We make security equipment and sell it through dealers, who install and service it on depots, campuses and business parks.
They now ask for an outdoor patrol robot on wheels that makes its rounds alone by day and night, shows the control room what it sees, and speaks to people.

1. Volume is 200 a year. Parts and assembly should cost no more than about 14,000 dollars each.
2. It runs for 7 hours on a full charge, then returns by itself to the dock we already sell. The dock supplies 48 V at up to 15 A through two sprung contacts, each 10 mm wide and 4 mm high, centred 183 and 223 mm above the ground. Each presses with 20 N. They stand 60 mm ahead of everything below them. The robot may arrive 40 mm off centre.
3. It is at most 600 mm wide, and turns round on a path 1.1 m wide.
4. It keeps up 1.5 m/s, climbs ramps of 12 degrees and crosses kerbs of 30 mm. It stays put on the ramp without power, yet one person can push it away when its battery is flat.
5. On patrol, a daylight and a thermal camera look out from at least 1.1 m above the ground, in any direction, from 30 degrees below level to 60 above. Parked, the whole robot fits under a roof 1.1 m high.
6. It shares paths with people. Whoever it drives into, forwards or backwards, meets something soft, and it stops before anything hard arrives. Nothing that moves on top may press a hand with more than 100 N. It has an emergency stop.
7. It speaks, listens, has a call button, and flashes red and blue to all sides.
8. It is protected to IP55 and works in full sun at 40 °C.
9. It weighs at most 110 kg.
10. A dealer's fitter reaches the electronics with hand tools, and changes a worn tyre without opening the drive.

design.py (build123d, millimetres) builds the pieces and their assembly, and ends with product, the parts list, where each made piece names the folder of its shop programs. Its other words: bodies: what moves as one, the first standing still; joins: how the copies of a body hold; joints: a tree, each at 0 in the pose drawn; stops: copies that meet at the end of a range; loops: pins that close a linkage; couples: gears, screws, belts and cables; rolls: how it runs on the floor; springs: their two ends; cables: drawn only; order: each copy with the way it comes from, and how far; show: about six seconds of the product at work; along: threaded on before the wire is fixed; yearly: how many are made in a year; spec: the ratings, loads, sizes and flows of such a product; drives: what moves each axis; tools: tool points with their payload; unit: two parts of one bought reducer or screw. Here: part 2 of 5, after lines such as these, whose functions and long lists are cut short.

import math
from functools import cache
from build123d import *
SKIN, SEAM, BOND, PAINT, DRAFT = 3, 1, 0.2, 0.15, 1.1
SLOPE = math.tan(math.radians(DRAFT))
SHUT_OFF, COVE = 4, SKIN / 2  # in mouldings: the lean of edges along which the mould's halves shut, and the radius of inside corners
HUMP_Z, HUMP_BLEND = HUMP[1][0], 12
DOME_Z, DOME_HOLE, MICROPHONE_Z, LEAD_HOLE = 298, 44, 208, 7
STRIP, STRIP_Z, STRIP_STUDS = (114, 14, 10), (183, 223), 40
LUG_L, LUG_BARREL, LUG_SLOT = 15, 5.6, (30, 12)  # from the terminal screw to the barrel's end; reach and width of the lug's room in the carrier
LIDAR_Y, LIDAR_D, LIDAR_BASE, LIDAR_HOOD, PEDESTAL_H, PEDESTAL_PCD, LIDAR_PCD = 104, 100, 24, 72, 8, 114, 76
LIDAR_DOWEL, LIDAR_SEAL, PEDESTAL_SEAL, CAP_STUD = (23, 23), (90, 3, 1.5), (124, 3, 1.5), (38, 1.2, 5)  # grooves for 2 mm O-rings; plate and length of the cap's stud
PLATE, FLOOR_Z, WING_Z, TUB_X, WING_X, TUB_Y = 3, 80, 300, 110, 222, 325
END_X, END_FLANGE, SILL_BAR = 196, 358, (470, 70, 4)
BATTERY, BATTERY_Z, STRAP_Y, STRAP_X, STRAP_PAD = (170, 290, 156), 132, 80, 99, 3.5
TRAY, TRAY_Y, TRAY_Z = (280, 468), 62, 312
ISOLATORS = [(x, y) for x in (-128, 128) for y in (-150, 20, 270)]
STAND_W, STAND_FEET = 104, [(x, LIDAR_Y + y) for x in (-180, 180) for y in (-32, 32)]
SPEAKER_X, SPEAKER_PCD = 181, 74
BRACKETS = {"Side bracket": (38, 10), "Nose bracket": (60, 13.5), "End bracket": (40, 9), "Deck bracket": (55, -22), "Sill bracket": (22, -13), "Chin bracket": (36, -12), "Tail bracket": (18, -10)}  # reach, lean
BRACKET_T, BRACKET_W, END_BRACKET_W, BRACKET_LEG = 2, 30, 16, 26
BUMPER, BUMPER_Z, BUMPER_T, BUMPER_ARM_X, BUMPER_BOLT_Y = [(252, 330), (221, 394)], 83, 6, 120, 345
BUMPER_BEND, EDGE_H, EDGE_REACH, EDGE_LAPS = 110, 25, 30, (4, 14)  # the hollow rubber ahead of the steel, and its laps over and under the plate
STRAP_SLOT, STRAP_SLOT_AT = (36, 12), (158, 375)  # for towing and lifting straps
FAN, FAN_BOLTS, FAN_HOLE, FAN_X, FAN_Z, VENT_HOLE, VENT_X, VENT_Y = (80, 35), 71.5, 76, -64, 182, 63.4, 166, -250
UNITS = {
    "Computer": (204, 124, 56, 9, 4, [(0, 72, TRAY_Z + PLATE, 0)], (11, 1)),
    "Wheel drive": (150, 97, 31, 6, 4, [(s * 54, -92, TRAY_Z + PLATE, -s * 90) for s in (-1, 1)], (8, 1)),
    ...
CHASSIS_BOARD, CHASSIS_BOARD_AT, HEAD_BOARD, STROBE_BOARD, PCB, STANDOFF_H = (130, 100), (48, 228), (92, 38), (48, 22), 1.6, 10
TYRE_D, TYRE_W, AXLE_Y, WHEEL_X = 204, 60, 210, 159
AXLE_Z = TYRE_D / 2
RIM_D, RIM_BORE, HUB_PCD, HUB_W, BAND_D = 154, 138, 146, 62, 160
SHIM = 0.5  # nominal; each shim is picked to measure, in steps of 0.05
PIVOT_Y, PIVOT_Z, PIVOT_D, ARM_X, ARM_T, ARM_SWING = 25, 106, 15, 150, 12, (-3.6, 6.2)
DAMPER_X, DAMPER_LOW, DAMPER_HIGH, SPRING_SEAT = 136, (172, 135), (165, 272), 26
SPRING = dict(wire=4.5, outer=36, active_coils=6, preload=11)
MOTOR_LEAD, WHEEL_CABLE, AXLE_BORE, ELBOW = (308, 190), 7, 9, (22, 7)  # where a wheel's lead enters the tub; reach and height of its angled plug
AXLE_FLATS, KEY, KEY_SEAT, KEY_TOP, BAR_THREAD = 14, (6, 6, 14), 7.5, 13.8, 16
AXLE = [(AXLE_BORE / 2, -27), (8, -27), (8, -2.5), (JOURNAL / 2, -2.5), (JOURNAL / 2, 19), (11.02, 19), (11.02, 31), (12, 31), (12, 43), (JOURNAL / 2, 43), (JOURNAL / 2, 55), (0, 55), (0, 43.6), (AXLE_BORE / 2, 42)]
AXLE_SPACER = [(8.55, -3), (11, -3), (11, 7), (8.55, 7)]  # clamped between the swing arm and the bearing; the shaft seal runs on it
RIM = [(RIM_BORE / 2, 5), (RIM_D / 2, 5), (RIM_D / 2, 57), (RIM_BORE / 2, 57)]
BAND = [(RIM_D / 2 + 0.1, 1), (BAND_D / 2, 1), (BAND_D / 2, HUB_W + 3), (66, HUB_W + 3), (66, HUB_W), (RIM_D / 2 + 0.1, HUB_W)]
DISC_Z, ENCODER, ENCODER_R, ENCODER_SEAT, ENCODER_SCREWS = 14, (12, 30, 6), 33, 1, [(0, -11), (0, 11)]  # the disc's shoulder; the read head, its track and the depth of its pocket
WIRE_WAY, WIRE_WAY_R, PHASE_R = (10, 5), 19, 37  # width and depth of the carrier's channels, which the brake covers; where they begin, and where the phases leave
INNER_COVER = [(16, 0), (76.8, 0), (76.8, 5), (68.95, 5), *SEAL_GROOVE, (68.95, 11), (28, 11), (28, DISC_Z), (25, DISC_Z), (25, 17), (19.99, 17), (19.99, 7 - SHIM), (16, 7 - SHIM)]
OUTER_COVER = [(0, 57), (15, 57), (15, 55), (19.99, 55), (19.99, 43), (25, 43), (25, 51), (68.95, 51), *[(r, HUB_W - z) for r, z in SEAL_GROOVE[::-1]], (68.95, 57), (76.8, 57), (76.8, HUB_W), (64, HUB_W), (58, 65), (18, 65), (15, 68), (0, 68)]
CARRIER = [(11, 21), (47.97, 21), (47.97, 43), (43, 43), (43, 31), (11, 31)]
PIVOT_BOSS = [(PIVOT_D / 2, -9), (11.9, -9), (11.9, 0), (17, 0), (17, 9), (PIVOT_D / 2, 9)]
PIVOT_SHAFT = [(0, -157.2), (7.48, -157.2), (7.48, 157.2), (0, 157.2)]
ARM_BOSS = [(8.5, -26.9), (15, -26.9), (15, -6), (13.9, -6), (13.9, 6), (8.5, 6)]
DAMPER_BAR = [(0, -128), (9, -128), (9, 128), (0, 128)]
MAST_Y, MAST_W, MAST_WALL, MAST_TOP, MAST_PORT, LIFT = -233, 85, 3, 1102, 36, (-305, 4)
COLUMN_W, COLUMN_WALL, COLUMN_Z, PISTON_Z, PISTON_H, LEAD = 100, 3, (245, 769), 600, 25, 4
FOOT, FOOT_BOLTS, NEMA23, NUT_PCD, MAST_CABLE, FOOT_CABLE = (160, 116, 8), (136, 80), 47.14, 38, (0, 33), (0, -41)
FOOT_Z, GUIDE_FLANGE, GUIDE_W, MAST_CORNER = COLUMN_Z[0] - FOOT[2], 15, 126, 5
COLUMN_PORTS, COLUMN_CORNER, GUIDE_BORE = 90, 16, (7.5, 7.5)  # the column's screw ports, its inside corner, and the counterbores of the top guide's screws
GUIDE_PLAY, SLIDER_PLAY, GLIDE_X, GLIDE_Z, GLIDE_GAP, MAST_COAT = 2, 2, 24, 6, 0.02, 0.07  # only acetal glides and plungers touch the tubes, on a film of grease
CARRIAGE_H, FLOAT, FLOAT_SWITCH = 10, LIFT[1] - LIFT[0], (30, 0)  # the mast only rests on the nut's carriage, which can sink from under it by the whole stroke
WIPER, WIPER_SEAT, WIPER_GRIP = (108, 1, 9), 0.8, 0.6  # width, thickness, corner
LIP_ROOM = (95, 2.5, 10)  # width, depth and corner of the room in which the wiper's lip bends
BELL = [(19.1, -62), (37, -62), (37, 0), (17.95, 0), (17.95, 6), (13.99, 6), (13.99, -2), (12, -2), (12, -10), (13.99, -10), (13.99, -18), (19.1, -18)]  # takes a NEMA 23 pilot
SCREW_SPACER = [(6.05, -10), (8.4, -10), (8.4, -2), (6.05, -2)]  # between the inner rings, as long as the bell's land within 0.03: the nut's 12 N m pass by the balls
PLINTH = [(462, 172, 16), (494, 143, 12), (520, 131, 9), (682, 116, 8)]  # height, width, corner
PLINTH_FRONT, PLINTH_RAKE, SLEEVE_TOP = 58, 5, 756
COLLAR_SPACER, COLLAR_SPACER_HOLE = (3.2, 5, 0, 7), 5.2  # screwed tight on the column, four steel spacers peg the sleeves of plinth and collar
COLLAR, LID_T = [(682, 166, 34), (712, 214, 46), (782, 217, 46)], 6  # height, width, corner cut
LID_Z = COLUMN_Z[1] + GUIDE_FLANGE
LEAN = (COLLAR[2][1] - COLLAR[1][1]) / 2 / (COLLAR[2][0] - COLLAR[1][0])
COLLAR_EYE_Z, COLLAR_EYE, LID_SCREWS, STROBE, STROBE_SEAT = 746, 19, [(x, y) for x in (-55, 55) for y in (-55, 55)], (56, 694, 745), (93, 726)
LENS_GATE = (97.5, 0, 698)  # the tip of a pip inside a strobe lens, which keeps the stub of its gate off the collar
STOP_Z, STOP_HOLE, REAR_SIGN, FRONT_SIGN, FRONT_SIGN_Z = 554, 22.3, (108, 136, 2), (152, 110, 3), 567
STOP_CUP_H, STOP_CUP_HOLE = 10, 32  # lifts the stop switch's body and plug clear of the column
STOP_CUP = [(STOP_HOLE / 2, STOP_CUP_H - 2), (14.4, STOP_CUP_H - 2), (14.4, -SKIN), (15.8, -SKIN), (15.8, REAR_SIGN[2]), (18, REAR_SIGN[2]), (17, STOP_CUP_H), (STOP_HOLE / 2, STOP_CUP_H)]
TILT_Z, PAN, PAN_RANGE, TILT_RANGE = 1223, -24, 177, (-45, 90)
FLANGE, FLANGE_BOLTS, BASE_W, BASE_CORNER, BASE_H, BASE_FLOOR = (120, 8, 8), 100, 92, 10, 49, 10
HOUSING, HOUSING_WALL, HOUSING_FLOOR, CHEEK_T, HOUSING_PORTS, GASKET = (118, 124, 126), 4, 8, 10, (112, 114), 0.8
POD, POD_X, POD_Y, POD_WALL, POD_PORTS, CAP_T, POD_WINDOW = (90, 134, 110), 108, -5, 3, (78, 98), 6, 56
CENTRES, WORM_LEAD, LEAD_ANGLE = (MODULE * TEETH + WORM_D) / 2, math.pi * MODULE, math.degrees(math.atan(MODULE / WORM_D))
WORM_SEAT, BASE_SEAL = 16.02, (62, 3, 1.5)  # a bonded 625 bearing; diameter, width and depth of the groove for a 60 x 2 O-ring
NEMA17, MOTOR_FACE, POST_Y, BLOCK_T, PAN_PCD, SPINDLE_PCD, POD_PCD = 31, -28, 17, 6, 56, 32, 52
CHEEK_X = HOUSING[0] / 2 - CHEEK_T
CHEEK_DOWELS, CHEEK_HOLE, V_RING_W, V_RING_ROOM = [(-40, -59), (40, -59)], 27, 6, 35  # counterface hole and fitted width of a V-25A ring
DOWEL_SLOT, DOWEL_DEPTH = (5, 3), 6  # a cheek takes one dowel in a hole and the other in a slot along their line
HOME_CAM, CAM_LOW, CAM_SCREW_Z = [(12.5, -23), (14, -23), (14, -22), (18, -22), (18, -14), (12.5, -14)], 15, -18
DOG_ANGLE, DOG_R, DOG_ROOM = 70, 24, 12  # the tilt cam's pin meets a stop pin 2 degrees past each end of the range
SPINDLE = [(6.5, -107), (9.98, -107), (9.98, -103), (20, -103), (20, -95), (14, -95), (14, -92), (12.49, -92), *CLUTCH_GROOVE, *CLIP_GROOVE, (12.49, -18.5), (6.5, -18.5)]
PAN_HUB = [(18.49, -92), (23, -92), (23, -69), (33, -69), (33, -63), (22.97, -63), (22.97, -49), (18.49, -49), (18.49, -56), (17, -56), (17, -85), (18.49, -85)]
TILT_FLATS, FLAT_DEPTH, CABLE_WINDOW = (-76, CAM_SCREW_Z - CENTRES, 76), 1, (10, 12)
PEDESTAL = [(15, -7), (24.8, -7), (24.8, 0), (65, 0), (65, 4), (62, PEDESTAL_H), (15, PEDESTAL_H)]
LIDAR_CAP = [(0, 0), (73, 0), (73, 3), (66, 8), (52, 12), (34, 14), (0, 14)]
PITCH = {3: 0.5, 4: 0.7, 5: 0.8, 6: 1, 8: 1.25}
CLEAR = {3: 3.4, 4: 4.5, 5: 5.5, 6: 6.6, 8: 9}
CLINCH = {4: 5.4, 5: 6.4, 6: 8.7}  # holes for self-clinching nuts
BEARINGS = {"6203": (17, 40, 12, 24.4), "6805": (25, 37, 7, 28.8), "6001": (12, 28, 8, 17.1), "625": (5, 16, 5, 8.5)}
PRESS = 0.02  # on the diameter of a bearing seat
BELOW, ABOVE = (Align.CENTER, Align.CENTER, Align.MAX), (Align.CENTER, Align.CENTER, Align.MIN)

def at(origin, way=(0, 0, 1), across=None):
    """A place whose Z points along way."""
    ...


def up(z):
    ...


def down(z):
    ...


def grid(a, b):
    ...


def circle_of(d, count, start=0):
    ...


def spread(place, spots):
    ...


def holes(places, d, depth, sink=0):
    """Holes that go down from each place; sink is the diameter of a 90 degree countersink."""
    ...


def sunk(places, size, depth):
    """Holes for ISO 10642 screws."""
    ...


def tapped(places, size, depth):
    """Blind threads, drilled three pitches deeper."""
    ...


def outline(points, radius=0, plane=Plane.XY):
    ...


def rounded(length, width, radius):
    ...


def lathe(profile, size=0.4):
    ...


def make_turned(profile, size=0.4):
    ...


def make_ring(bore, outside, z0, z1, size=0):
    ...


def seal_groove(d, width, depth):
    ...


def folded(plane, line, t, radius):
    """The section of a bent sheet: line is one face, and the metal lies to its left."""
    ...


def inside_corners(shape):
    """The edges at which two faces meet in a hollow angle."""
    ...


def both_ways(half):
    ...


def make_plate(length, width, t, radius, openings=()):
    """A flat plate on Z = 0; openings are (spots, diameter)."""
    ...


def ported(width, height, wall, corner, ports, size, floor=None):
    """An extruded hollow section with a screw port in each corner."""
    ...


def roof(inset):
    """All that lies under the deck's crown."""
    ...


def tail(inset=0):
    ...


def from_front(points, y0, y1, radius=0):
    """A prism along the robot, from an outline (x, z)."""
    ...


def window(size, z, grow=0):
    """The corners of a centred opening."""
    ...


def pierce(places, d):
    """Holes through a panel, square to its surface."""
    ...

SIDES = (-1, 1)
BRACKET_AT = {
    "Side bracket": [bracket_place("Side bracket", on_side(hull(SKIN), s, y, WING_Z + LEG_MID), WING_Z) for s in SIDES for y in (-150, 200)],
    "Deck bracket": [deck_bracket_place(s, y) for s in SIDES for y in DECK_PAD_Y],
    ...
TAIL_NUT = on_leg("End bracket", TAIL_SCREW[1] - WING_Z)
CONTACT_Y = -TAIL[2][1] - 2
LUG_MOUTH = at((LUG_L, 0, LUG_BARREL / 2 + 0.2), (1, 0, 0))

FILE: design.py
def make_contact_carrier():
    """Insulates the charging strips and takes the dock's push."""
    seat = CONTACT_Y + STRIP[2]
    with BuildPart() as part:
        add(from_front(window((STRIP[0] + 24, STRIP_Z[1] - STRIP_Z[0] + 34), sum(STRIP_Z) / 2), -420, seat + 4, 6))
        add(tail(SKIN + BOND), mode=Mode.INTERSECT)
        add([from_front(window(STRIP, z, 0.3), -420, seat) for z in STRIP_Z], mode=Mode.SUBTRACT)
        holes([at((s * STRIP_STUDS, seat + 4, z), (0, 1, 0)) for s in SIDES for z in STRIP_Z], CLEAR[4], 4)
        with BuildSketch(Plane.XZ.offset(-seat - 4)):
            with Locations(*[(LUG_SLOT[1] / 2, z) for z in STRIP_Z]):
                SlotOverall(LUG_SLOT[0] + LUG_SLOT[1] / 2, LUG_SLOT[1], align=(Align.MAX, Align.CENTER))
        extrude(amount=4, mode=Mode.SUBTRACT)
    return part.part


def make_cable_lug():
    """DIN 46234, 4-6: it lies flat on the strip's back, with its barrel along the strip."""
    with BuildPart() as part:
        with BuildSketch():
            Circle(4)
            Rectangle(LUG_L - 6, 4, align=(Align.MIN, Align.CENTER))
            Circle(2.15, mode=Mode.SUBTRACT)
        extrude(amount=1)
        add(LUG_MOUTH * make_ring(3.6, LUG_BARREL, -8, 0))
    return part.part


def make_charging_strip():
    with BuildPart() as part:
        with BuildSketch():
            RectangleRounded(*STRIP[:2], 3)
        extrude(amount=-STRIP[2])
        tapped(spread(up(0), [(s * STRIP_STUDS, 0) for s in (-1, 0, 1)]), 4, 6.5)
    return part.part


def make_bracket(kind, *openings, width=BRACKET_W):
    """A sheet angle between a panel and what carries it."""
    reach, lean = BRACKETS[kind]
    with BuildPart() as part:
        extrude(folded(Plane.XZ, [(-9, 0), (reach, 0), (reach - BRACKET_LEG * math.sin(math.radians(lean)), BRACKET_LEG * math.cos(math.radians(lean)))], BRACKET_T, 2), width / 2, both=True)
        for place, d in openings:
            holes([place], d, BRACKET_T)
    return part.part


def make_deck_bracket():
    return make_bracket("Deck bracket")


def make_side_bracket():
    return make_bracket("Side bracket", (up(BRACKET_T), CLEAR[5]))


def make_nose_bracket():
    return make_bracket("Nose bracket", (up(BRACKET_T), CLINCH[4]))


def make_end_bracket():
    return make_bracket("End bracket", (up(BRACKET_T), CLEAR[5]), (TAIL_NUT, CLINCH[4]), width=END_BRACKET_W)


def make_sill_bracket():
    return make_bracket("Sill bracket", (up(BRACKET_T), CLINCH[4]))


def make_tail_bracket():
    return make_bracket("Tail bracket", (up(BRACKET_T), CLINCH[4]))


def make_chin_bracket():
    return make_bracket("Chin bracket", (up(BRACKET_T), CLINCH[4]))


def make_lidar_pedestal():
    with BuildPart() as part:
        revolve(lathe(PEDESTAL))
        sunk(spread(up(PEDESTAL_H), circle_of(PEDESTAL_PCD, 4, 45)), 4, PEDESTAL_H)
        sunk(spread(down(0), circle_of(LIDAR_PCD, 4)), 4, PEDESTAL_H)
        holes([up(PEDESTAL_H) * Pos(*LIDAR_DOWEL)], 4, PEDESTAL_H)
        add([seal_groove(*PEDESTAL_SEAL), down(PEDESTAL_H) * seal_groove(*LIDAR_SEAL)], mode=Mode.SUBTRACT)
    return part.part


def make_lidar_cap():
    """It spins off its stud, which frees the pedestal's screws."""
    with BuildPart() as part:
        revolve(lathe(LIDAR_CAP))
        tapped([down(0)], 5, CAP_STUD[2] + 2)
    return part.part


def make_cap_stud():
    d, t, length = CAP_STUD
    return make_turned([(0, -t), (d / 2, -t), (d / 2, 0), (2.5, 0), (2.5, length), (0, length)], 0)


# Plinth and collar, about the mast's axis

def plinth_back(z):
    return -PLINTH_FRONT - (PLINTH[-1][0] - z) * math.tan(math.radians(PLINTH_RAKE))


def plinth_front(z):
    return PLINTH_FRONT + (PLINTH[-1][0] - z) * SLOPE


def plinth_body(inset):
    with BuildPart() as part:
        loft([outline(both_ways([(width / 2 - inset, plinth_back(z - inset) + inset), (width / 2 - inset, plinth_front(z - inset) - inset)]), corner - inset, Plane.XY.offset(z - inset)) for z, width, corner in PLINTH], ruled=True)
    return part.part


def sleeve(width, corner, bottom):
    """A square that widens downward from the top of the plinth's spigot."""
    with BuildPart() as part:
        with BuildSketch(Plane.XY.offset(SLEEVE_TOP)):
            RectangleRounded(width, width, corner)
        extrude(amount=bottom - SLEEVE_TOP, taper=-DRAFT)
    return part.part


def cable_slot(deep):
    with BuildPart() as part:
        with BuildSketch(Plane.XY.offset(PLINTH[-1][0] - 6)):
            with Locations(COLLAR_CABLE):
                Rectangle(14, deep)
        extrude(amount=SLEEVE_TOP - PLINTH[-1][0] + 6, taper=-SHUT_OFF)
    return part.part


MAST = Pos(0, MAST_Y, 0)
STOP_AT = at((0, plinth_back(STOP_Z), STOP_Z), (0, -math.cos(math.radians(PLINTH_RAKE)), math.sin(math.radians(PLINTH_RAKE))))
FLATS = [Rot(Z=90 * k) * at((0, 0, 0), (1, 0, 0)) for k in range(4)]
DIAGONALS = [Rot(Z=135 + 90 * k) * at((0, 0, 0), (1, 0, 0)) for k in range(4)]
SPIGOT_W, SLEEVE_W, COLLAR_CABLE = COLUMN_W + 6.6, COLUMN_W + 13, (-20, 52.6)
FRONT_SIGN_AT = at((0, plinth_front(FRONT_SIGN_Z), FRONT_SIGN_Z), (0, 1, SLOPE))
COLLAR_SCREW_AT = [Pos(Z=COLLAR_EYE_Z) * flat * up(SLEEVE_W / 2 + (SLEEVE_TOP - COLLAR_EYE_Z + 4) * SLOPE) for flat in FLATS]
COLLAR_SPACER_AT = [Pos(Z=COLLAR_EYE_Z) * flat * up(COLUMN_W / 2) for flat in FLATS]
COLLAR_EYES = [Rot(Z=90 * k) * at((COLLAR[2][1] / 2 - (COLLAR[2][0] - COLLAR_EYE_Z) * LEAN, 0, COLLAR_EYE_Z), (1, 0, -LEAN)) for k in range(4)]


def plinth_moulding():
    with BuildPart() as part:
        add(plinth_body(0))
        add(plinth_body(SKIN), mode=Mode.SUBTRACT)
        add(sleeve(SPIGOT_W, 7, PLINTH[-1][0]))
        add([sleeve(COLUMN_W + 0.6, 4, PLINTH[-1][0] - 6), cable_slot(6), MAST.inverse() * roof(-BOND)], mode=Mode.SUBTRACT)
    return part.part


def make_plinth():
    with BuildPart() as part:
        add(plinth_moulding())
        holes(COLLAR_SCREW_AT, COLLAR_SPACER_HOLE, 8)
        pierce([STOP_AT], STOP_CUP_HOLE)
    return part.part


def octagon(z, across, corner, inset=0):
    with BuildSketch(Plane.XY.offset(z)) as sketch:
        Rectangle(across - 2 * inset, across - 2 * inset)
        chamfer(sketch.vertices(), corner - 0.6 * inset)
        fillet(sketch.vertices(), 10 - inset)
    return sketch.sketch


@cache
def collar_body(inset):
    with BuildPart() as part:
        loft([octagon(z + inset * rise, across, corner, inset) for (z, across, corner), rise in zip(COLLAR, (1, 0.4, 0))], ruled=True)
    return part.part


@cache
def collar_room():
    with BuildPart() as part:
        add(collar_body(SKIN))
        floor, _, knee, *_ = part.edges().group_by(Axis.Z)
        fillet(floor + knee, COVE)
    return part.part


def collar_slot():
    """The cables' way through the collar's floor."""
    with BuildPart() as part:
        add(cable_slot(14))
        split(bisect_by=Plane.XY.offset(COLLAR[0][0] + SKIN))
        add(cable_slot(9))
    return part.part


def strobe_window(place, play=0):
    with BuildPart() as part:
        with BuildSketch(Plane(place).offset(STROBE_SEAT[0] + 1.5)):
            with Locations((0, (STROBE[1] + STROBE[2]) / 2)):
                RectangleRounded(STROBE[0] - 2 * play, STROBE[2] - STROBE[1] - 2 * play, 3)
        extrude(amount=60, taper=-DRAFT)
    return part.part


STROBE_SCREWS = [(s * (STROBE_BOARD[0] / 2 - 4), 0) for s in SIDES]
STROBE_AT = [Pos(Z=STROBE_SEAT[1]) * place * up(STROBE_SEAT[0]) * Rot(X=-DRAFT / 2) for place in DIAGONALS]
CORNERWISE = Rot(Z=45)


def collar_moulding():
    floor = COLLAR[0][0]
    with BuildPart() as inside:
        for place in DIAGONALS:
            with BuildSketch(Plane(place * Pos(0, STROBE_SEAT[1] + 5, STROBE_SEAT[0] - 1.25) * Rot(X=-90))):
                with Locations(*STROBE_SCREWS):
                    Rectangle(9, 2.4)
            extrude(amount=floor - STROBE_SEAT[1] - 5, taper=-DRAFT / 2)
        add(collar_body(0.5), mode=Mode.INTERSECT)
    with BuildPart() as part:
        add(collar_body(0))
        add(collar_room(), mode=Mode.SUBTRACT)
        add(sleeve(SLEEVE_W, 10, floor))
        fillet(inside_corners(part.part), COVE)
        add(inside.part)
        add([sleeve(SPIGOT_W + 0.6, 7, floor), collar_slot(), *[strobe_window(place) for place in DIAGONALS]], mode=Mode.SUBTRACT)
    return part.part


def make_collar():
    """Its own X and Y run through the strobe windows."""
    with BuildPart() as part:
        add(CORNERWISE * collar_moulding())
        holes([CORNERWISE * place for seat in STROBE_AT for place in spread(seat, STROBE_SCREWS)], CLEAR[3], 4)
        holes([CORNERWISE * place for place in COLLAR_SCREW_AT], COLLAR_SPACER_HOLE, 4)
        holes([CORNERWISE * place for place in COLLAR_EYES], COLLAR_EYE + 0.3, SKIN + 1)  # four all-round cameras
    return part.part


def make_collar_lid():
    with BuildPart() as part:
        extrude(octagon(LID_Z, *COLLAR[2][1:]), LID_T)
        chamfer(part.edges().group_by(Axis.Z)[-1], LID_T - 1)
        with BuildSketch(Plane.XY.offset(LID_Z)):
            RectangleRounded(LIP_ROOM[0], LIP_ROOM[0], LIP_ROOM[2])
        extrude(amount=LID_T, mode=Mode.SUBTRACT)
        sunk(spread(up(LID_Z + LID_T), LID_SCREWS), 4, LID_T)
    return part.part


def make_lid_gasket():
    """Foam, which the collar's rim squeezes by a third."""
    with BuildPart() as part:
        extrude(octagon(0, *COLLAR[2][1:]), 3)
        extrude(octagon(0, *COLLAR[2][1:], 7), 3, mode=Mode.SUBTRACT)
    return part.part


def make_strobe_lens():
    with BuildPart() as part:
        add(strobe_window(FLATS[0], 0.1))
        add(CORNERWISE * collar_body(SKIN), mode=Mode.SUBTRACT)
        with BuildSketch(Plane(LENS_GATE, z_dir=(1, 0, 0))):
            Circle(SKIN / 2)
        extrude(amount=12, taper=-DRAFT)
        add(CORNERWISE * collar_body(0), mode=Mode.INTERSECT)
    return part.part


def make_wiper():
    """Clamped at its rim only; the free lip, 5 wide, drags about 10 N."""
    with BuildPart() as part:
        with BuildSketch():
            RectangleRounded(WIPER[0] - 4, WIPER[0] - 4, WIPER[2] - 2)
            RectangleRounded(MAST_W - WIPER_GRIP, MAST_W - WIPER_GRIP, MAST_CORNER - WIPER_GRIP / 2, mode=Mode.SUBTRACT)
        extrude(amount=WIPER[1])
    return part.part


def make_rear_sign():
    return make_plate(*REAR_SIGN, 5, [([(0, 0)], STOP_CUP_HOLE)])


def make_stop_cup():
    return make_turned(STOP_CUP)


def make_front_sign():
    return make_plate(*FRONT_SIGN, 3)


# Frame

CORNERS = [(-1, 1), (1, 1), (-1, -1), (1, -1)]
OUTSIDE = TUB_X + PLATE
SILL_LAMP_X, BATTERY_SHELF_Z, LIFT_SHELF_T, END_LEAD_Z, BOSS_SCREW_Z = 170, BATTERY_Z - PLATE, 8, 150, 4.5


def unit_screws(name):
    length, width, _, _, count, *_ = UNITS[name]
    return grid(length - 12, width - 24) if count == 4 else [(s * (length / 2 - 6), 0) for s in SIDES]


def unit_sockets(name):
    length, width, height, *_, (along, across) = UNITS[name]
    return [Pos((k + 0.5) * (length - 24) / along - length / 2 + 12, s * (width / 2 - 9), height - 6) for s in SIDES[-across:] for k in range(along)]


def unit_places(name):
    return [Location((x, y, z), (0, 0, turn)) for x, y, z, turn in UNITS[name][5]]


def unit_threads(z):
    """The screw places of the bought electrics that stand at height z."""
    return [p for name in UNITS for place in unit_places(name) if place.position.Z == z for p in spread(place, unit_screws(name))]


def tub_nuts(side):
    """The screw places on this side's wing and floor."""
    speaker = up(WING_Z) * Pos(side * SPEAKER_X, 0)
    places = [*spread(up(WING_Z), ISOLATORS + STAND_FEET), *spread(speaker, circle_of(SPEAKER_PCD, 4, 45)), *unit_threads(WING_Z), *unit_threads(FLOOR_Z + PLATE), *WING_BRACKETS]
    return [place for place in places if place.position.X * side > 0]


WING_BRACKETS = BRACKET_AT["Side bracket"] + BRACKET_AT["End bracket"]
FAN_AT = at((FAN_X, TUB_Y + PLATE, FAN_Z), (0, 1, 0))


def make_tub(side):
    """Half of the floor, a wall and a wing; the halves are welded along the keel."""
    line = [(side * x, z) for x, z in ((0, FLOOR_Z), (OUTSIDE, FLOOR_Z), (OUTSIDE, WING_Z - PLATE), (WING_X, WING_Z - PLATE))]
    with BuildPart() as part:
        extrude(folded(Plane.XZ, line[::side], PLATE, PLATE), TUB_Y, both=True)
        for (y, z), d in (((PIVOT_Y, PIVOT_Z), 24), (DAMPER_HIGH, 2 * DAMPER_BAR[1][0] + 0.2), (MOTOR_LEAD, 16)):
            holes([at((side * OUTSIDE, end * y, z), (side, 0, 0)) for end in SIDES], d, PLATE)
        holes([up(WING_Z) * Pos(side * SPEAKER_X, 0)], 56, PLATE)
        holes(tub_nuts(side), CLINCH[4], PLATE)
        holes(BRACKET_AT["Nose bracket"], CLEAR[5], PLATE)
        holes([up(WING_Z) * Pos(side * VENT_X, VENT_Y)], VENT_HOLE, PLATE)
        holes([up(FLOOR_Z + PLATE) * Pos(side * 60, end * (TUB_Y - 10)) for end in SIDES], 3.4, PLATE)  # drains
    return part.part


def make_tub_left():
    return make_tub(-1)


def make_tub_right():
    return make_tub(1)


def make_end_plate():
    """Closes the front of the tub, on Y = TUB_Y; the rear one is turned round."""
    with BuildPart() as part:
        extrude(folded(Plane.YZ, [(TUB_Y, WING_Z - PLATE), (TUB_Y, FLOOR_Z), (END_FLANGE, FLOOR_Z)], PLATE, PLATE), END_X, both=True)
        add([from_front([(s * x, z) for x, z in ((200, 60), (140, 60), (140, 110), (200, 200))], 300, 400) for s in SIDES], mode=Mode.SUBTRACT)
        with BuildSketch(Plane.XY.offset(FLOOR_Z)):
            with Locations(*[(s * 60, BUMPER_BOLT_Y + 1) for s in SIDES]):
                SlotCenterToCenter(10, CLEAR[4] + 1, rotation=90)
        extrude(amount=PLATE, mode=Mode.SUBTRACT)
        holes(spread(up(FLOOR_Z + PLATE), BUMPER_BOLTS), CLINCH[6], PLATE)
        holes([at((0, TUB_Y + PLATE, END_LEAD_Z), (0, 1, 0))], 32, PLATE)
        holes([up(FLOOR_Z + PLATE) * Pos(0, BUMPER_BOLT_Y)], 10, PLATE)
        holes([FAN_AT], FAN_HOLE, PLATE)
        holes(spread(FAN_AT, grid(FAN_BOLTS, FAN_BOLTS)), CLINCH[4], PLATE)
    return part.part


BUMPER_BOLTS = [(s * BUMPER_ARM_X + x, BUMPER_BOLT_Y + 1) for s in SIDES for x in (-9, 9)]


def make_sill_bar():
    screws = [(p.position.X, p.position.Y) for p in BRACKET_AT["Sill bracket"]]
    keyholes = grid(2 * (OUTSIDE + BOSS_SCREW_Z), 2 * PIVOT_Y)  # to the pivot shafts' set screws
    return make_plate(*SILL_BAR, 6, [(screws, CLEAR[4]), ([(s * SILL_LAMP_X, 0) for s in SIDES] + keyholes, LEAD_HOLE)])


def make_battery_shelf():
    """Its turned-up ends locate the battery."""
    end = BATTERY[1] / 2 + PLATE + 4
    with BuildPart() as part:
        extrude(folded(Plane.YZ, [(-end, 24), (-end, 0), (end, 0), (end, 24)], PLATE, PLATE), TUB_X, both=True)
        holes(spread(up(PLATE), grid(2 * STRAP_X, 2 * STRAP_Y)), CLINCH[5], PLATE)
        holes(spread(up(PLATE), [(0, y) for y in (-90, 0, 90)]), 64, PLATE)
    return part.part


def make_battery_strap():
    half = [(BATTERY[0] / 2 + 2, BATTERY[2] + STRAP_PAD), (BATTERY[0] / 2 + 2, 0), (TUB_X - 3, 0)]
    with BuildPart() as part:
        extrude(folded(Plane.XZ, [(-x, z) for x, z in half[::-1]] + half, 2, 2), 15, both=True)
        holes(spread(up(2), [(s * STRAP_X, 0) for s in SIDES]), CLEAR[5], 2)
    return part.part


def make_lift_shelf():
    with BuildPart() as part:
        add(make_plate(2 * TUB_X, FOOT[1] + 8, LIFT_SHELF_T, 1, [(grid(*FOOT_BOLTS), 8)]))
        with BuildSketch():
            RectangleRounded(90, 96, 10)
        extrude(amount=LIFT_SHELF_T, mode=Mode.SUBTRACT)
    return part.part


BOARD_SCREWS = grid(CHASSIS_BOARD[0] - 10, CHASSIS_BOARD[1] - 10)
TRAY_SLOTS = (-3, 153)


def make_tray():
    with BuildPart() as part:
        with BuildSketch(Plane.XY.offset(TRAY_Z)):
            with Locations((0, TRAY_Y)):
                RectangleRounded(*TRAY, 10)
            with Locations(*[(0, y) for y in TRAY_SLOTS]):
                SlotOverall(224, 18, mode=Mode.SUBTRACT)
        extrude(amount=PLATE)
        top = up(TRAY_Z + PLATE)
        holes(spread(top, ISOLATORS), CLEAR[4], PLATE)
        holes(unit_threads(TRAY_Z + PLATE), CLINCH[4], PLATE)
        holes(spread(top * Pos(*CHASSIS_BOARD_AT), BOARD_SCREWS), 4.2, PLATE)
    return part.part


def make_lidar_stand():
    top = HUMP_Z - SKIN
    half = [(56, top - PLATE), (162, WING_Z), (194, WING_Z)]
    with BuildPart() as part:
        extrude(folded(Plane.XZ, [(-x, z) for x, z in half[::-1]] + half, PLATE, PLATE), STAND_W / 2, both=True)
        holes([up(top)], 50, PLATE)
        holes([up(top) * Pos(*LIDAR_DOWEL)], 4.1, PLATE)
        holes(spread(up(top), circle_of(PEDESTAL_PCD, 4, 45)), CLINCH[4], PLATE)
        holes(spread(up(WING_Z + PLATE), [(x, y - LIDAR_Y) for x, y in STAND_FEET]), CLEAR[4], PLATE)
        for s in SIDES:
            leg = Vector(s * (half[1][0] - half[0][0]), 0, half[1][1] - half[0][1])
            holes([at(Vector(s * half[0][0], 0, half[0][1]) + leg * k, (-s * leg.Z, 0, s * leg.X)) * Pos(Z=5) for k in (0.3, 0.7)], 60, 10)
    return part.part


def make_bumper_plate():
    """Its front edge carries the switch edge, and two arms reach back under the shell."""
    with BuildPart() as part:
        with BuildSketch() as sketch:
            with BuildLine():
                FilletPolyline(*[(-x, y) for x, y in BUMPER], *BUMPER[::-1], radius=BUMPER_BEND)
                Polyline(*[(-x, y) for x, y in BUMPER_BACK], *BUMPER_BACK[::-1])
            make_face()
            fillet([v for v in sketch.vertices() if abs(v.X) < 170 and v.Y < BUMPER[1][1] - 10], 5)
            with Locations(*both_ways([STRAP_SLOT_AT])):
                SlotOverall(*STRAP_SLOT, mode=Mode.SUBTRACT)
        extrude(amount=BUMPER_T)
        holes(spread(up(BUMPER_T), BUMPER_BOLTS), CLEAR[6], BUMPER_T)
    return part.part


BUMPER_BACK = [BUMPER[0], (236, 322), (200, 345), (BUMPER_ARM_X + 22, 334), (BUMPER_ARM_X - 20, 334), (BUMPER_ARM_X - 20, 375)]


def make_switch_edge():
    """A hollow rubber safety edge, slid onto the plate; Z = 0 is the plate's underside. It gives 25 of its 30.
    Its ends stand out past the shell. A stop from 0.2 m/s takes 13.1: 3 to switch, 6 in 30 ms of response, and 4.1 on the four 12 N m brakes."""
    with BuildPart() as part:
        with BuildLine() as path:
            FilletPolyline(*[(-x, y) for x, y in BUMPER], *BUMPER[::-1], radius=BUMPER_BEND)
        with BuildSketch(Plane(path.line @ 0, x_dir=Vector(0, 0, 1).cross(path.line % 0), z_dir=path.line % 0)) as section:
            with Locations((-EDGE_LAPS[0], BUMPER_Z - FLOOR_Z + BUMPER_T)):
                Rectangle(EDGE_LAPS[0] + EDGE_REACH, EDGE_H, align=(Align.MIN, Align.CENTER))
            fillet(section.vertices().group_by(Axis.X)[-1], 10)
            Rectangle(EDGE_LAPS[1], FLOOR_Z - BUMPER_T - BUMPER_Z + EDGE_H / 2, align=Align.MAX)
            Rectangle(EDGE_LAPS[1], BUMPER_T, align=(Align.MAX, Align.MIN), mode=Mode.SUBTRACT)
        sweep()
    return part.part


def make_bumper_buffer():
    return make_plate(34, 12, 10, 4)


# Suspension and wheels. A wheel's Z points outward from its inner face.

ARM_AXLE, ARM_EYE = (AXLE_Y - PIVOT_Y, AXLE_Z - PIVOT_Z), (DAMPER_LOW[0] - PIVOT_Y, DAMPER_LOW[1] - PIVOT_Z)


def make_swing_arm():
    with BuildPart() as part:
        with BuildSketch() as sketch:
            Polygon((-21, -20), (ARM_AXLE[0] + 19, ARM_AXLE[1] - 19), (ARM_AXLE[0] + 19, ARM_AXLE[1] + 17), (ARM_EYE[0] + 4, ARM_EYE[1] + 14), (-21, 19), align=None)
            fillet(sketch.vertices(), 16)
            Circle(14, mode=Mode.SUBTRACT)
            with Locations((85, 6)):
                SlotOverall(84, 20, mode=Mode.SUBTRACT)
        extrude(amount=ARM_T / 2, both=True)
        with BuildSketch():
            with Locations(ARM_AXLE):
                Circle(8.1)
                Rectangle(20, AXLE_FLATS + 0.2, mode=Mode.INTERSECT)
        extrude(amount=ARM_T / 2, both=True, mode=Mode.SUBTRACT)
        holes([up(ARM_T / 2) * Pos(*ARM_EYE)], 8, ARM_T)
    return part.part


def make_arm_boss():
    return make_turned(ARM_BOSS)


def make_pivot_boss():
    with BuildPart() as part:
        revolve(lathe(PIVOT_BOSS))
        holes([at((0, -17, BOSS_SCREW_Z), (0, -1, 0))], 4, 11)
    return part.part


def make_bar(profile, size):
    """A round bar with a thread in each end."""
    with BuildPart() as part:
        revolve(lathe(profile))
        tapped([up(profile[2][1]), down(profile[0][1])], size, BAR_THREAD)
    return part.part


def make_pivot_shaft():
    return make_bar(PIVOT_SHAFT, 8)


def make_damper_bar():
    return make_bar(DAMPER_BAR, 8)


KEY_Z, AXLE_WINDOW, AXLE_WINDOW_AT = 27, AXLE_BORE, at((0, 12, 37), (0, 1, 0))
ENCODER_AT = Pos(ENCODER_R, 0) * down(CARRIER[0][1] + ENCODER_SEAT)


def make_axle():
    """Hollow for the motor's lead; M16 x 1.5 with flats, which the swing arm holds."""
    with BuildPart() as part:
        revolve(lathe(AXLE))
        with Locations(*[(0, s * (AXLE_FLATS / 2 + 2), AXLE[2][1]) for s in SIDES]):
            Box(20, 4, 30, align=BELOW, mode=Mode.SUBTRACT)
        with BuildSketch(Plane.XZ.offset(KEY_SEAT)):
            with Locations((0, KEY_Z)):
                SlotOverall(KEY[2], KEY[0], rotation=90)
        extrude(amount=5, mode=Mode.SUBTRACT)
        holes([AXLE_WINDOW_AT], AXLE_WINDOW, 11)
    return part.part


def make_axle_spacer():
    return make_turned(AXLE_SPACER)


def wire_ways():
    """The channels for the phases and for the encoder's lead."""
    return [Rot(Z=angle) * Pos((WIRE_WAY_R + end) / 2, 0, CARRIER[-1][1]) * rounded(end - WIRE_WAY_R + WIRE_WAY[0], WIRE_WAY[0], 4.5) for angle, end in ((90, PHASE_R), (0, ENCODER_R))]


def encoder_pocket():
    return ENCODER_AT * rounded(ENCODER[0] + 0.06, ENCODER[1] + 0.06, 3.5)


def make_stator_carrier():
    """The wires cross its web on the side that stands still, potted in channels under the brake, and come through beyond the bearing."""
    with BuildPart() as part:
        revolve(lathe(CARRIER))
        with Locations((0, -KEY_TOP / 2, CARRIER[0][1])):
            Box(KEY[0], KEY_TOP, 10, align=ABOVE, mode=Mode.SUBTRACT)
        for channel in wire_ways():
            extrude(channel, -WIRE_WAY[1], mode=Mode.SUBTRACT)
        extrude(encoder_pocket(), ENCODER_SEAT, mode=Mode.SUBTRACT)
        holes([up(31) * Pos(0, PHASE_R)], 8.5, 10)
        holes([up(31) * Pos(ENCODER_R, 0)], 5.5, 10)
        holes(spread(up(31) * Pos(ENCODER_R, 0), ENCODER_SCREWS), 3, 10)
        sunk(spread(down(21), BRAKE_SCREWS), 4, 10)
    return part.part


def make_encoder_head():
    """Its foot fits the carrier's pocket, and its face stands 1 from the disc."""
    with BuildPart() as part:
        add(make_plate(*ENCODER[:2], 2, 4, [(ENCODER_SCREWS, CLEAR[3])]))
        Box(ENCODER[0], 14, ENCODER[2], align=ABOVE)
    return part.part


HUB_SCREWS, BAND_SCREWS, BRAKE_SCREWS, ARMATURE_SCREWS = circle_of(HUB_PCD, 6, 30), circle_of(HUB_PCD, 6), circle_of(70, 4, 45), circle_of(68, 3)


def make_brake():
    with BuildPart() as part:
        revolve(lathe([(26, 31), (42, 31), (42, 45), (26, 45)]))
        holes(spread(down(31), BRAKE_SCREWS), 4, 9)
    return part.part


def make_armature():
    """The brake's turning part, 0.3 from its magnet."""
    with BuildPart() as part:
        revolve(lathe([(26, 45.3), (42, 45.3), (42, 51 - SHIM), (26, 51 - SHIM)]))
        holes(spread(down(45.3), ARMATURE_SCREWS), 8.5, 3.2)
        holes(spread(down(45.3), ARMATURE_SCREWS), CLEAR[4], 6)
    return part.part


def make_brake_shim():
    """Sets the air gap, from two depths that are measured before the hub is closed."""
    with BuildPart() as part:
        add(make_ring(52, 84, 51 - SHIM, 51))
        holes(spread(down(51 - SHIM), ARMATURE_SCREWS), CLEAR[4], SHIM)
    return part.part

def make_tyre_band():
    """Carries the tyre, and comes off the motor through the arch."""
    with BuildPart() as part:
        revolve(lathe(BAND))
        holes(spread(up(BAND[2][1]), BAND_SCREWS), CLEAR[4], BAND[2][1] - HUB_W)
    return part.part


def make_rim():
    with BuildPart() as part:
        revolve(lathe(RIM))
        tapped(spread(up(RIM[2][1]), HUB_SCREWS) + spread(down(RIM[0][1]), HUB_SCREWS), 3, 10)
        tapped(spread(up(RIM[2][1]), BAND_SCREWS), 4, 10)
    return part.part


def make_hub_cover(profile, face):
    with BuildPart() as part:
        revolve(lathe(profile))
        sunk(spread(face, HUB_SCREWS), 3, 5)
    return part.part


def make_inner_cover():
    return make_hub_cover(INNER_COVER, down(0))


def make_outer_cover():
    with BuildPart() as part:
        add(make_hub_cover(OUTER_COVER, up(HUB_W)))
        tapped(spread(down(51), ARMATURE_SCREWS), 4, 9)
        holes(spread(up(HUB_W), BAND_SCREWS), CLEAR[4], 5)
    return part.part


def make_tyre():
    with BuildPart() as part:
        with BuildSketch(Plane.XZ) as section:
            with Locations((BAND_D / 2, HUB_W / 2)):
                Rectangle((TYRE_D - BAND_D) / 2, TYRE_W, align=(Align.MIN, Align.CENTER))
            fillet(section.vertices().group_by(Axis.X)[-1], 15)
            with Locations(*[(TYRE_D / 2, HUB_W / 2 + z) for z in (-10, 0, 10)]):
                Rectangle(5, 2.5, mode=Mode.SUBTRACT)
        revolve()
    return part.part


def make_stator():
    """18 wound teeth."""
    with BuildPart() as part:
        revolve(lathe([(48, 19), (62.5, 19), (62.5, 43), (48, 43)], 0))
        with PolarLocations(60, 18), Locations((0, 0, 31)):
            Box(12, 2.5, 24, mode=Mode.SUBTRACT)
    return part.part


def make_magnet_ring():
    """20 magnets in a steel ring."""
    with BuildPart() as part:
        revolve(lathe([(63, 18), (RIM_BORE / 2 - 0.02, 18), (RIM_BORE / 2 - 0.02, 44), (63, 44)], 0))
        with PolarLocations(63, 20), Locations((0, 0, 31)):
            Box(5, 2, 26, mode=Mode.SUBTRACT)
    return part.part


def damper_length(swing):
    eye = Vector(*ARM_EYE).rotate(Axis.Z, swing) + Vector(PIVOT_Y, PIVOT_Z)
    return (eye - Vector(*DAMPER_HIGH)).length


DAMPER_L = damper_length(0)
DROOP, BUMP = damper_length(ARM_SWING[0]) - DAMPER_L, DAMPER_L - damper_length(ARM_SWING[1])
SPRING_L, DAMPER_END, EYE_W = DAMPER_L - 2 * SPRING_SEAT, -85, 15.8


def make_damper(rod):
    """The coil-over's body hangs from its upper eye, at the origin; its rod ends in the lower eye."""
    eye = -DAMPER_L if rod else 0
    piston, seat = DAMPER_END + 5 + DROOP, SPRING_SEAT - DAMPER_L
    with BuildPart() as part:
        if rod:
            revolve(lathe([(0, eye + 6), (6, eye + 6), (6, seat - 4), (18, seat - 4), (18, seat), (4, seat), (4, piston), (9.45, piston), (9.45, piston + 14), (0, piston + 14)], 0))
        else:
            revolve(lathe([(0, -30), (9.5, -30), (9.5, DAMPER_END + 5), (4.05, DAMPER_END + 5), (4.05, DAMPER_END), (12, DAMPER_END), (12, -13), (6, -10), (6, -6), (0, -6)], 0))
        with Locations(at((0, 0, eye), (1, 0, 0))):
            add(make_ring(10.06, 18, -EYE_W / 2, EYE_W / 2, 1.5))
    return part.part


def make_bump_stop():
    """It grips the damper's 8 mm rod, and gives 5 more after the body has met it."""
    return make_ring(7.8, 22, SPRING_SEAT - DAMPER_L, DAMPER_END - BUMP, 1)


def make_axle_plug():
    """Seals the axle's end and leads the cable off along the arm."""
    with BuildPart() as part:
        revolve(lathe([(WHEEL_CABLE / 2, -6), (AXLE_BORE / 2, -6), (AXLE_BORE / 2, 0), (7, 0), (7, 2 * ELBOW[1]), (0, 2 * ELBOW[1]), (0, 0), (WHEEL_CABLE / 2, 0)], 0.3))
        with Locations(at((0, 0, ELBOW[1]), (1, 0, 0))):
            Cylinder(5.5, ELBOW[0], align=ABOVE)
    return part.part


def make_spring():
    return make_ring(SPRING["outer"] - 2 * SPRING["wire"], SPRING["outer"], 0, SPRING_L)


# Mast lift, about the mast's axis

MAST_PORTS = grid(2 * MAST_PORT, 2 * MAST_PORT)
STOP_POSTS, STOP_POST_H = MAST_PORTS[::3], PISTON_Z + LIFT[0] - CARRIAGE_H - COLUMN_Z[0]  # the nut's carriage lands on them
STOP_STRIP = (20, COLUMN_Z[1] - LIFT[1] - PISTON_Z - PISTON_H, 3)


def make_stop_strip():
    """Stands on the slider, and meets the top guide when the mast is out."""
    return make_plate(*STOP_STRIP, 1)


def make_lift_foot():
    with BuildPart() as part:
        add(make_plate(*FOOT, 6, [(grid(*FOOT_BOLTS), CLEAR[8]), ([(0, 0)], 36.2), ([FOOT_CABLE], 8), (STOP_POSTS, 6)]))
        sunk(spread(up(FOOT[2]), grid(NEMA23, NEMA23)), 4, FOOT[2])
    return part.part


COUPLING_Z = (-57, -29)


def make_motor_bell():
    with BuildPart() as part:
        revolve(lathe(BELL))
        tapped(spread(up(0), grid(NEMA23, NEMA23)) + spread(down(BELL[0][1]), grid(NEMA23, NEMA23)), 4, 11)
        holes([at((37, 0, COUPLING_Z[1] - 5), (1, 0, 0))], 10, 20)
    return part.part


def make_screw_spacer():
    return make_turned(SCREW_SPACER)


GUIDE_SCREWS = grid(COLUMN_PORTS, COLUMN_PORTS)


def column_section():
    with BuildSketch() as sketch:
        RectangleRounded(COLUMN_W, COLUMN_W, 5)
        RectangleRounded(COLUMN_W - 2 * COLUMN_WALL, COLUMN_W - 2 * COLUMN_WALL, COLUMN_CORNER, mode=Mode.SUBTRACT)
        with Locations(*GUIDE_SCREWS):
            Circle((4 - PITCH[4]) / 2, mode=Mode.SUBTRACT)
    return sketch.sketch


def make_column():
    """An extrusion with a screw port in each corner: the top guide is screwed on its end, and nothing has to fit its raw bore."""
    with BuildPart() as part:
        extrude(Pos(Z=COLUMN_Z[0]) * column_section(), COLUMN_Z[1] - COLUMN_Z[0])
        holes(spread(up(COLUMN_Z[1]), GUIDE_SCREWS), 4, 16)
        holes(COLLAR_SPACER_AT, 3, COLUMN_WALL)
    return part.part


SLIDER_W, SLIDER_CORNER = COLUMN_W - 2 * COLUMN_WALL - SLIDER_PLAY, COLUMN_CORNER - SLIDER_PLAY / 2


def glides(z, across, flats=FLATS):
    """Two places on each of these sides of a square."""
    return [flat * Pos(s * GLIDE_X, z, across / 2) for flat in flats for s in SIDES]


def make_glide_plunger():
    """Its pad's face is Z = 0, pressed in by 1.2 of its 1.5. In each row four plungers hold the mast against the four glide screws opposite, without play, and follow the tube's scatter and wear.
    Over 18 N they give their last 0.3 and bottom, with the mast still clear of the top guide.
    The glide screws are set once, on the bench, to the measured tube within 0.1. At 9 N a plunger, all 16 contacts drag 29 N."""
    pad = SLIDER_PLAY / 2 - GLIDE_GAP
    return make_turned([(0, -pad - 12), (4, -pad - 12), (4, -pad), (2.5, -pad), (2.5, -0.8), (1.7, 0), (0, 0)], 0.3)


def make_float_switch():
    """Drawn as the mast's weight holds it: the plunger stands on the carriage, at Z = 0, pressed 1 past its switching point."""
    return make_turned([(0, 0), (1.5, 0), (1.5, 1), (4, 1), (4, 30), (0, 30)], 0.3)


def make_top_guide():
    with BuildPart() as part:
        with BuildSketch():
            RectangleRounded(GUIDE_W, GUIDE_W, 8)
        extrude(amount=GUIDE_FLANGE)
        with BuildSketch(Plane.XY.offset(GUIDE_FLANGE)):
            RectangleRounded(WIPER[0], WIPER[0], WIPER[2])
        extrude(amount=-WIPER_SEAT, mode=Mode.SUBTRACT)
        with BuildSketch(Plane.XY.offset(GUIDE_FLANGE)):
            RectangleRounded(LIP_ROOM[0], LIP_ROOM[0], LIP_ROOM[2])
        extrude(amount=-LIP_ROOM[1], mode=Mode.SUBTRACT)
        tapped(spread(up(GUIDE_FLANGE), LID_SCREWS), 4, 10)
        with BuildSketch():
            RectangleRounded(MAST_W + GUIDE_PLAY, MAST_W + GUIDE_PLAY, MAST_CORNER + GUIDE_PLAY / 2)
        extrude(amount=GUIDE_FLANGE, mode=Mode.SUBTRACT)
        holes(spread(up(GUIDE_FLANGE), GUIDE_SCREWS), *GUIDE_BORE)
        holes(spread(up(GUIDE_FLANGE), GUIDE_SCREWS), 4.8, GUIDE_FLANGE)
        holes(glides(GLIDE_Z, GUIDE_W), 8, (GUIDE_W - MAST_W) / 2)
    return part.part


SLIDER_MAGNET = Pos((MAST_WALL - MAST_W) / 2, 0, PISTON_H - 3.1)


def make_mast_slider():
    """The mast's wall shuts the limit switches' magnet into its pocket."""
    with BuildPart() as part:
        add(make_plate(SLIDER_W, SLIDER_W, PISTON_H, SLIDER_CORNER, [([(0, 0)], 31), ([MAST_CABLE], 12), ([FLOAT_SWITCH], 8)]))
        holes([SLIDER_MAGNET * up(3.1)], 6.1, 3.1)
        sunk(spread(down(0), MAST_PORTS), 5, PISTON_H)
        tapped(glides(PISTON_H / 2, SLIDER_W), 8, 14)
    return part.part


def make_nut_carriage():
    return make_plate(SLIDER_W, SLIDER_W, CARRIAGE_H, SLIDER_CORNER, [([(0, 0)], 28.2), (circle_of(NUT_PCD, 4, 45), 5), ([MAST_CABLE], 12)])


def ported_tube(section, length, ports, size):
    with BuildPart() as part:
        extrude(section, length)
        holes(spread(up(length), grid(*ports)) + spread(down(0), grid(*ports)), size, 4 * size)
    return part.part


def mast_section():
    return ported(MAST_W, MAST_W, MAST_WALL, MAST_CORNER, (2 * MAST_PORT, 2 * MAST_PORT), 5)


MAST_L = MAST_TOP - PISTON_Z - PISTON_H


def make_mast():
    return ported_tube(mast_section(), MAST_L, (2 * MAST_PORT, 2 * MAST_PORT), 5)


def make_mast_cap():
    with BuildPart() as part:
        add(make_plate(FLANGE[0], FLANGE[0], FLANGE[1], FLANGE[2], [(grid(FLANGE_BOLTS, FLANGE_BOLTS), CLEAR[6]), ([(0, 0)], 30)]))
        sunk(spread(up(FLANGE[1]), MAST_PORTS), 5, FLANGE[1])
    return part.part


def make_stepper(width, length, pilot, bolts, screw, shaft, ears):
    """A stepper's case under Z = 0, with NEMA face sizes; ears: a flange with through holes in place of threads."""
    with BuildPart() as part:
        with BuildSketch() as sketch:
            Rectangle(width, width)
            chamfer(sketch.vertices(), 3)
        extrude(amount=-length)
        Cylinder(pilot / 2, 1.6, align=ABOVE)
        if ears:
            with Locations(*spread(up(-5), grid(bolts + 5, bolts + 5))):
                Box(14, 14, length, align=BELOW, mode=Mode.SUBTRACT)
        holes(spread(up(0), grid(bolts, bolts)), CLEAR[screw] if ears else screw, 5)
        holes([up(1.6)], shaft + 0.1, 21.6)
    return part.part


def make_rod(d, z0, z1):
    return make_turned([(0, z0), (d / 2, z0), (d / 2, z1), (0, z1)], 0.3)


def make_coupling():
    with BuildPart() as part:
        revolve(lathe([(4.01, COUPLING_Z[0]), (12.5, COUPLING_Z[0]), (12.5, COUPLING_Z[1]), (4.01, COUPLING_Z[1])]))
        holes([at((12.5, 0, z), (1, 0, 0)) for z in COUPLING_SCREWS], 4, 10)
    return part.part


COUPLING_SCREWS = (COUPLING_Z[0] + 5, COUPLING_Z[1] - 5)
LEAD_SCREW = [(0, -40), (4, -40), (4, -27), (6, -27), (6, 6), (8, 6), (8, 408), (0, 408)]  # Tr16 x 4, with ends for 6001 bearings and an M12 x 1 nut


def make_lead_nut():
    with BuildPart() as part:
        revolve(lathe([(8.05, -6), (24, -6), (24, 0), (14, 0), (14, 24), (8.05, 24)]))
        holes(spread(up(0), circle_of(NUT_PCD, 4, 45)), CLEAR[5], 6)
    return part.part


# Head, about the crossing of its two axes

BASE_Z = MAST_TOP + FLANGE[1] - TILT_Z


def head_neck():
    with BuildSketch() as sketch:
        Rectangle(BASE_W, BASE_W)
        chamfer(sketch.vertices(), BASE_CORNER)
    return sketch.sketch


def make_head_base():
    with BuildPart() as part:
        add(make_plate(FLANGE[0], FLANGE[0], FLANGE[1], FLANGE[2], [(grid(FLANGE_BOLTS, FLANGE_BOLTS), CLEAR[6])]))
        extrude(head_neck(), BASE_H)
        holes([up(BASE_H)], 78, 6)
        holes([up(BASE_H)], 70, BASE_H - BASE_FLOOR)
        holes([up(BASE_FLOOR)], 20, BASE_FLOOR)
        sunk(spread(down(0), circle_of(SPINDLE_PCD, 4, 45)), 4, BASE_FLOOR)
        add(seal_groove(*BASE_SEAL), mode=Mode.SUBTRACT)
    return part.part


def make_pan_spindle():
    with BuildPart() as part:
        revolve(lathe(SPINDLE))
        holes(spread(down(SPINDLE[2][1]), circle_of(SPINDLE_PCD, 4, 45)), 4, 8)
        with Locations((12.5, 0, CAM_SCREW_Z - CENTRES)):
            Box(2 * FLAT_DEPTH, 20, 6, mode=Mode.SUBTRACT)
    return part.part


def make_pan_hub():
    """The top of its flange lies on the wet side of the pan seal: it is set against the housing's bare floor in anaerobic flange sealant, laid all round and round each screw."""
    with BuildPart() as part:
        revolve(lathe(PAN_HUB))
        holes(spread(down(PAN_HUB[2][1]), circle_of(PAN_PCD, 4, 45)), CLEAR[4], 6)
    return part.part


def housing_section():
    return ported(*HOUSING[1:], HOUSING_WALL, 4, HOUSING_PORTS, 4, HOUSING_FLOOR)


HOUSING_L = 2 * CHEEK_X


def make_head_housing():
    """Z runs along the tilt axis, and Y is up. The cheeks are dowelled to its faced ends, metal on metal, with anaerobic flange sealant."""
    floor = at((0, -HOUSING[2] / 2, HOUSING_L / 2), (0, -1, 0))
    with BuildPart() as part:
        add(ported_tube(housing_section(), HOUSING_L, HOUSING_PORTS, 4))
        holes([floor], 46, HOUSING_FLOOR)
        holes(spread(floor, circle_of(PAN_PCD, 4, 45)), 4, HOUSING_FLOOR)
        holes([Pos(*spot) * end for spot in CHEEK_DOWELS for end in (down(0), up(HOUSING_L))], 3, DOWEL_DEPTH)
    return part.part


def make_gasket(width, height, corner, ports, size, wall):
    with BuildPart() as part:
        with BuildSketch():
            RectangleRounded(width, height, corner)
            Polygon(*both_ways([(ports[0] / 2 - 6, wall - height / 2), (width / 2 - wall, 6 - ports[1] / 2), (width / 2 - wall, ports[1] / 2 - 6), (ports[0] / 2 - 6, height / 2 - wall)]), align=None, mode=Mode.SUBTRACT)
            with GridLocations(*ports, 2, 2):
                Circle(CLEAR[size] / 2, mode=Mode.SUBTRACT)
        extrude(amount=0.5, both=True)
    return part.part


def make_pod_gasket():
    return make_gasket(POD[0], POD[2], 5, POD_PORTS, 3, POD_WALL)


# A worm drive: the worm lies along Z, its wheel toward +X and its feet on X = -STANCE, so that the shims under them set the centre distance.
# The pan drive stands on the right cheek; the tilt drive hangs under a ledge on the left one.
STANCE = CHEEK_X - CENTRES
FEET, POST_HALF = (-7, 7), 11
LEDGE, LEDGE_Y = (36, 58, 8), (MOTOR_FACE + POST_Y + BLOCK_T) / 2
LEDGE_AT = Pos(LEDGE[0] / 2 - CHEEK_X, LEDGE_Y, CENTRES + STANCE)
LEDGE_SCREWS = [LEDGE_AT * at((-LEDGE[0] / 2 - CHEEK_T, s * 13, LEDGE[2] / 2), (-1, 0, 0)) for s in SIDES]
HEAD_BOARD_Z, HEAD_BOARD_SCREWS = 36, grid(HEAD_BOARD[0] - 8, HEAD_BOARD[1] - 8)
DRIVE_AT = {-1: at((-CENTRES, 0, CENTRES), (0, 1, 0), (0, 0, -1)), 1: at((CENTRES, 0, -CENTRES), (0, 1, 0), (-1, 0, 0))}
TILT_STOPS = [Rot(X=180 + DOG_ANGLE + end + s * DOG_ROOM) * at((-CHEEK_X, DOG_R, 0), (1, 0, 0)) for s, end in zip(SIDES, TILT_RANGE)]


def cheek_place(side):
    return at((side * CHEEK_X, 0, 0), (side, 0, 0), (0, side, 0))


def drive_screws(side):
    """On the right cheek's outer face or the ledge's top: the screws of the motor plate and of the worm post."""
    feet = [(y, z + BLOCK_T / 2) for z in (MOTOR_FACE, POST_Y) for y in FEET]
    return [DRIVE_AT[side] * at((-STANCE - (CHEEK_T if side > 0 else LEDGE[2]), y, z), (-1, 0, 0)) for y, z in feet]


def dowel_slot():
    with BuildSketch() as sketch:
        with Locations(CHEEK_DOWELS[1]):
            SlotOverall(*DOWEL_SLOT)
    return sketch.sketch


def make_cheek(side):
    """A side plate of the head, with the seat of a 6805 bearing; Z = 0 is its inner face."""
    with BuildPart() as part:
        add(make_plate(*HOUSING[1:], CHEEK_T, 4, [([(0, 0)], CHEEK_HOLE)]))
        holes([Pos(*CHEEK_DOWELS[0]) * down(0)], 3, DOWEL_DEPTH)
        extrude(dowel_slot(), DOWEL_DEPTH, mode=Mode.SUBTRACT)
        holes([down(0)], 30, BEARINGS["6805"][2] + 1)
        holes([down(0)], BEARINGS["6805"][1] - PRESS, BEARINGS["6805"][2])
        sunk(spread(up(CHEEK_T), grid(*HOUSING_PORTS)), 4, CHEEK_T)
        if side > 0:
            sunk([cheek_place(side).inverse() * place for place in drive_screws(side)], 3, CHEEK_T)
            tapped(spread(down(0) * Pos(0, -HEAD_BOARD_Z), HEAD_BOARD_SCREWS), 3, 6)
        else:
            sunk([cheek_place(side).inverse() * place for place in LEDGE_SCREWS], 4, CHEEK_T)
            holes([cheek_place(side).inverse() * place for place in TILT_STOPS], 4, 7)
    return part.part


def make_cheek_left():
    return make_cheek(-1)


def make_cheek_right():
    return make_cheek(1)
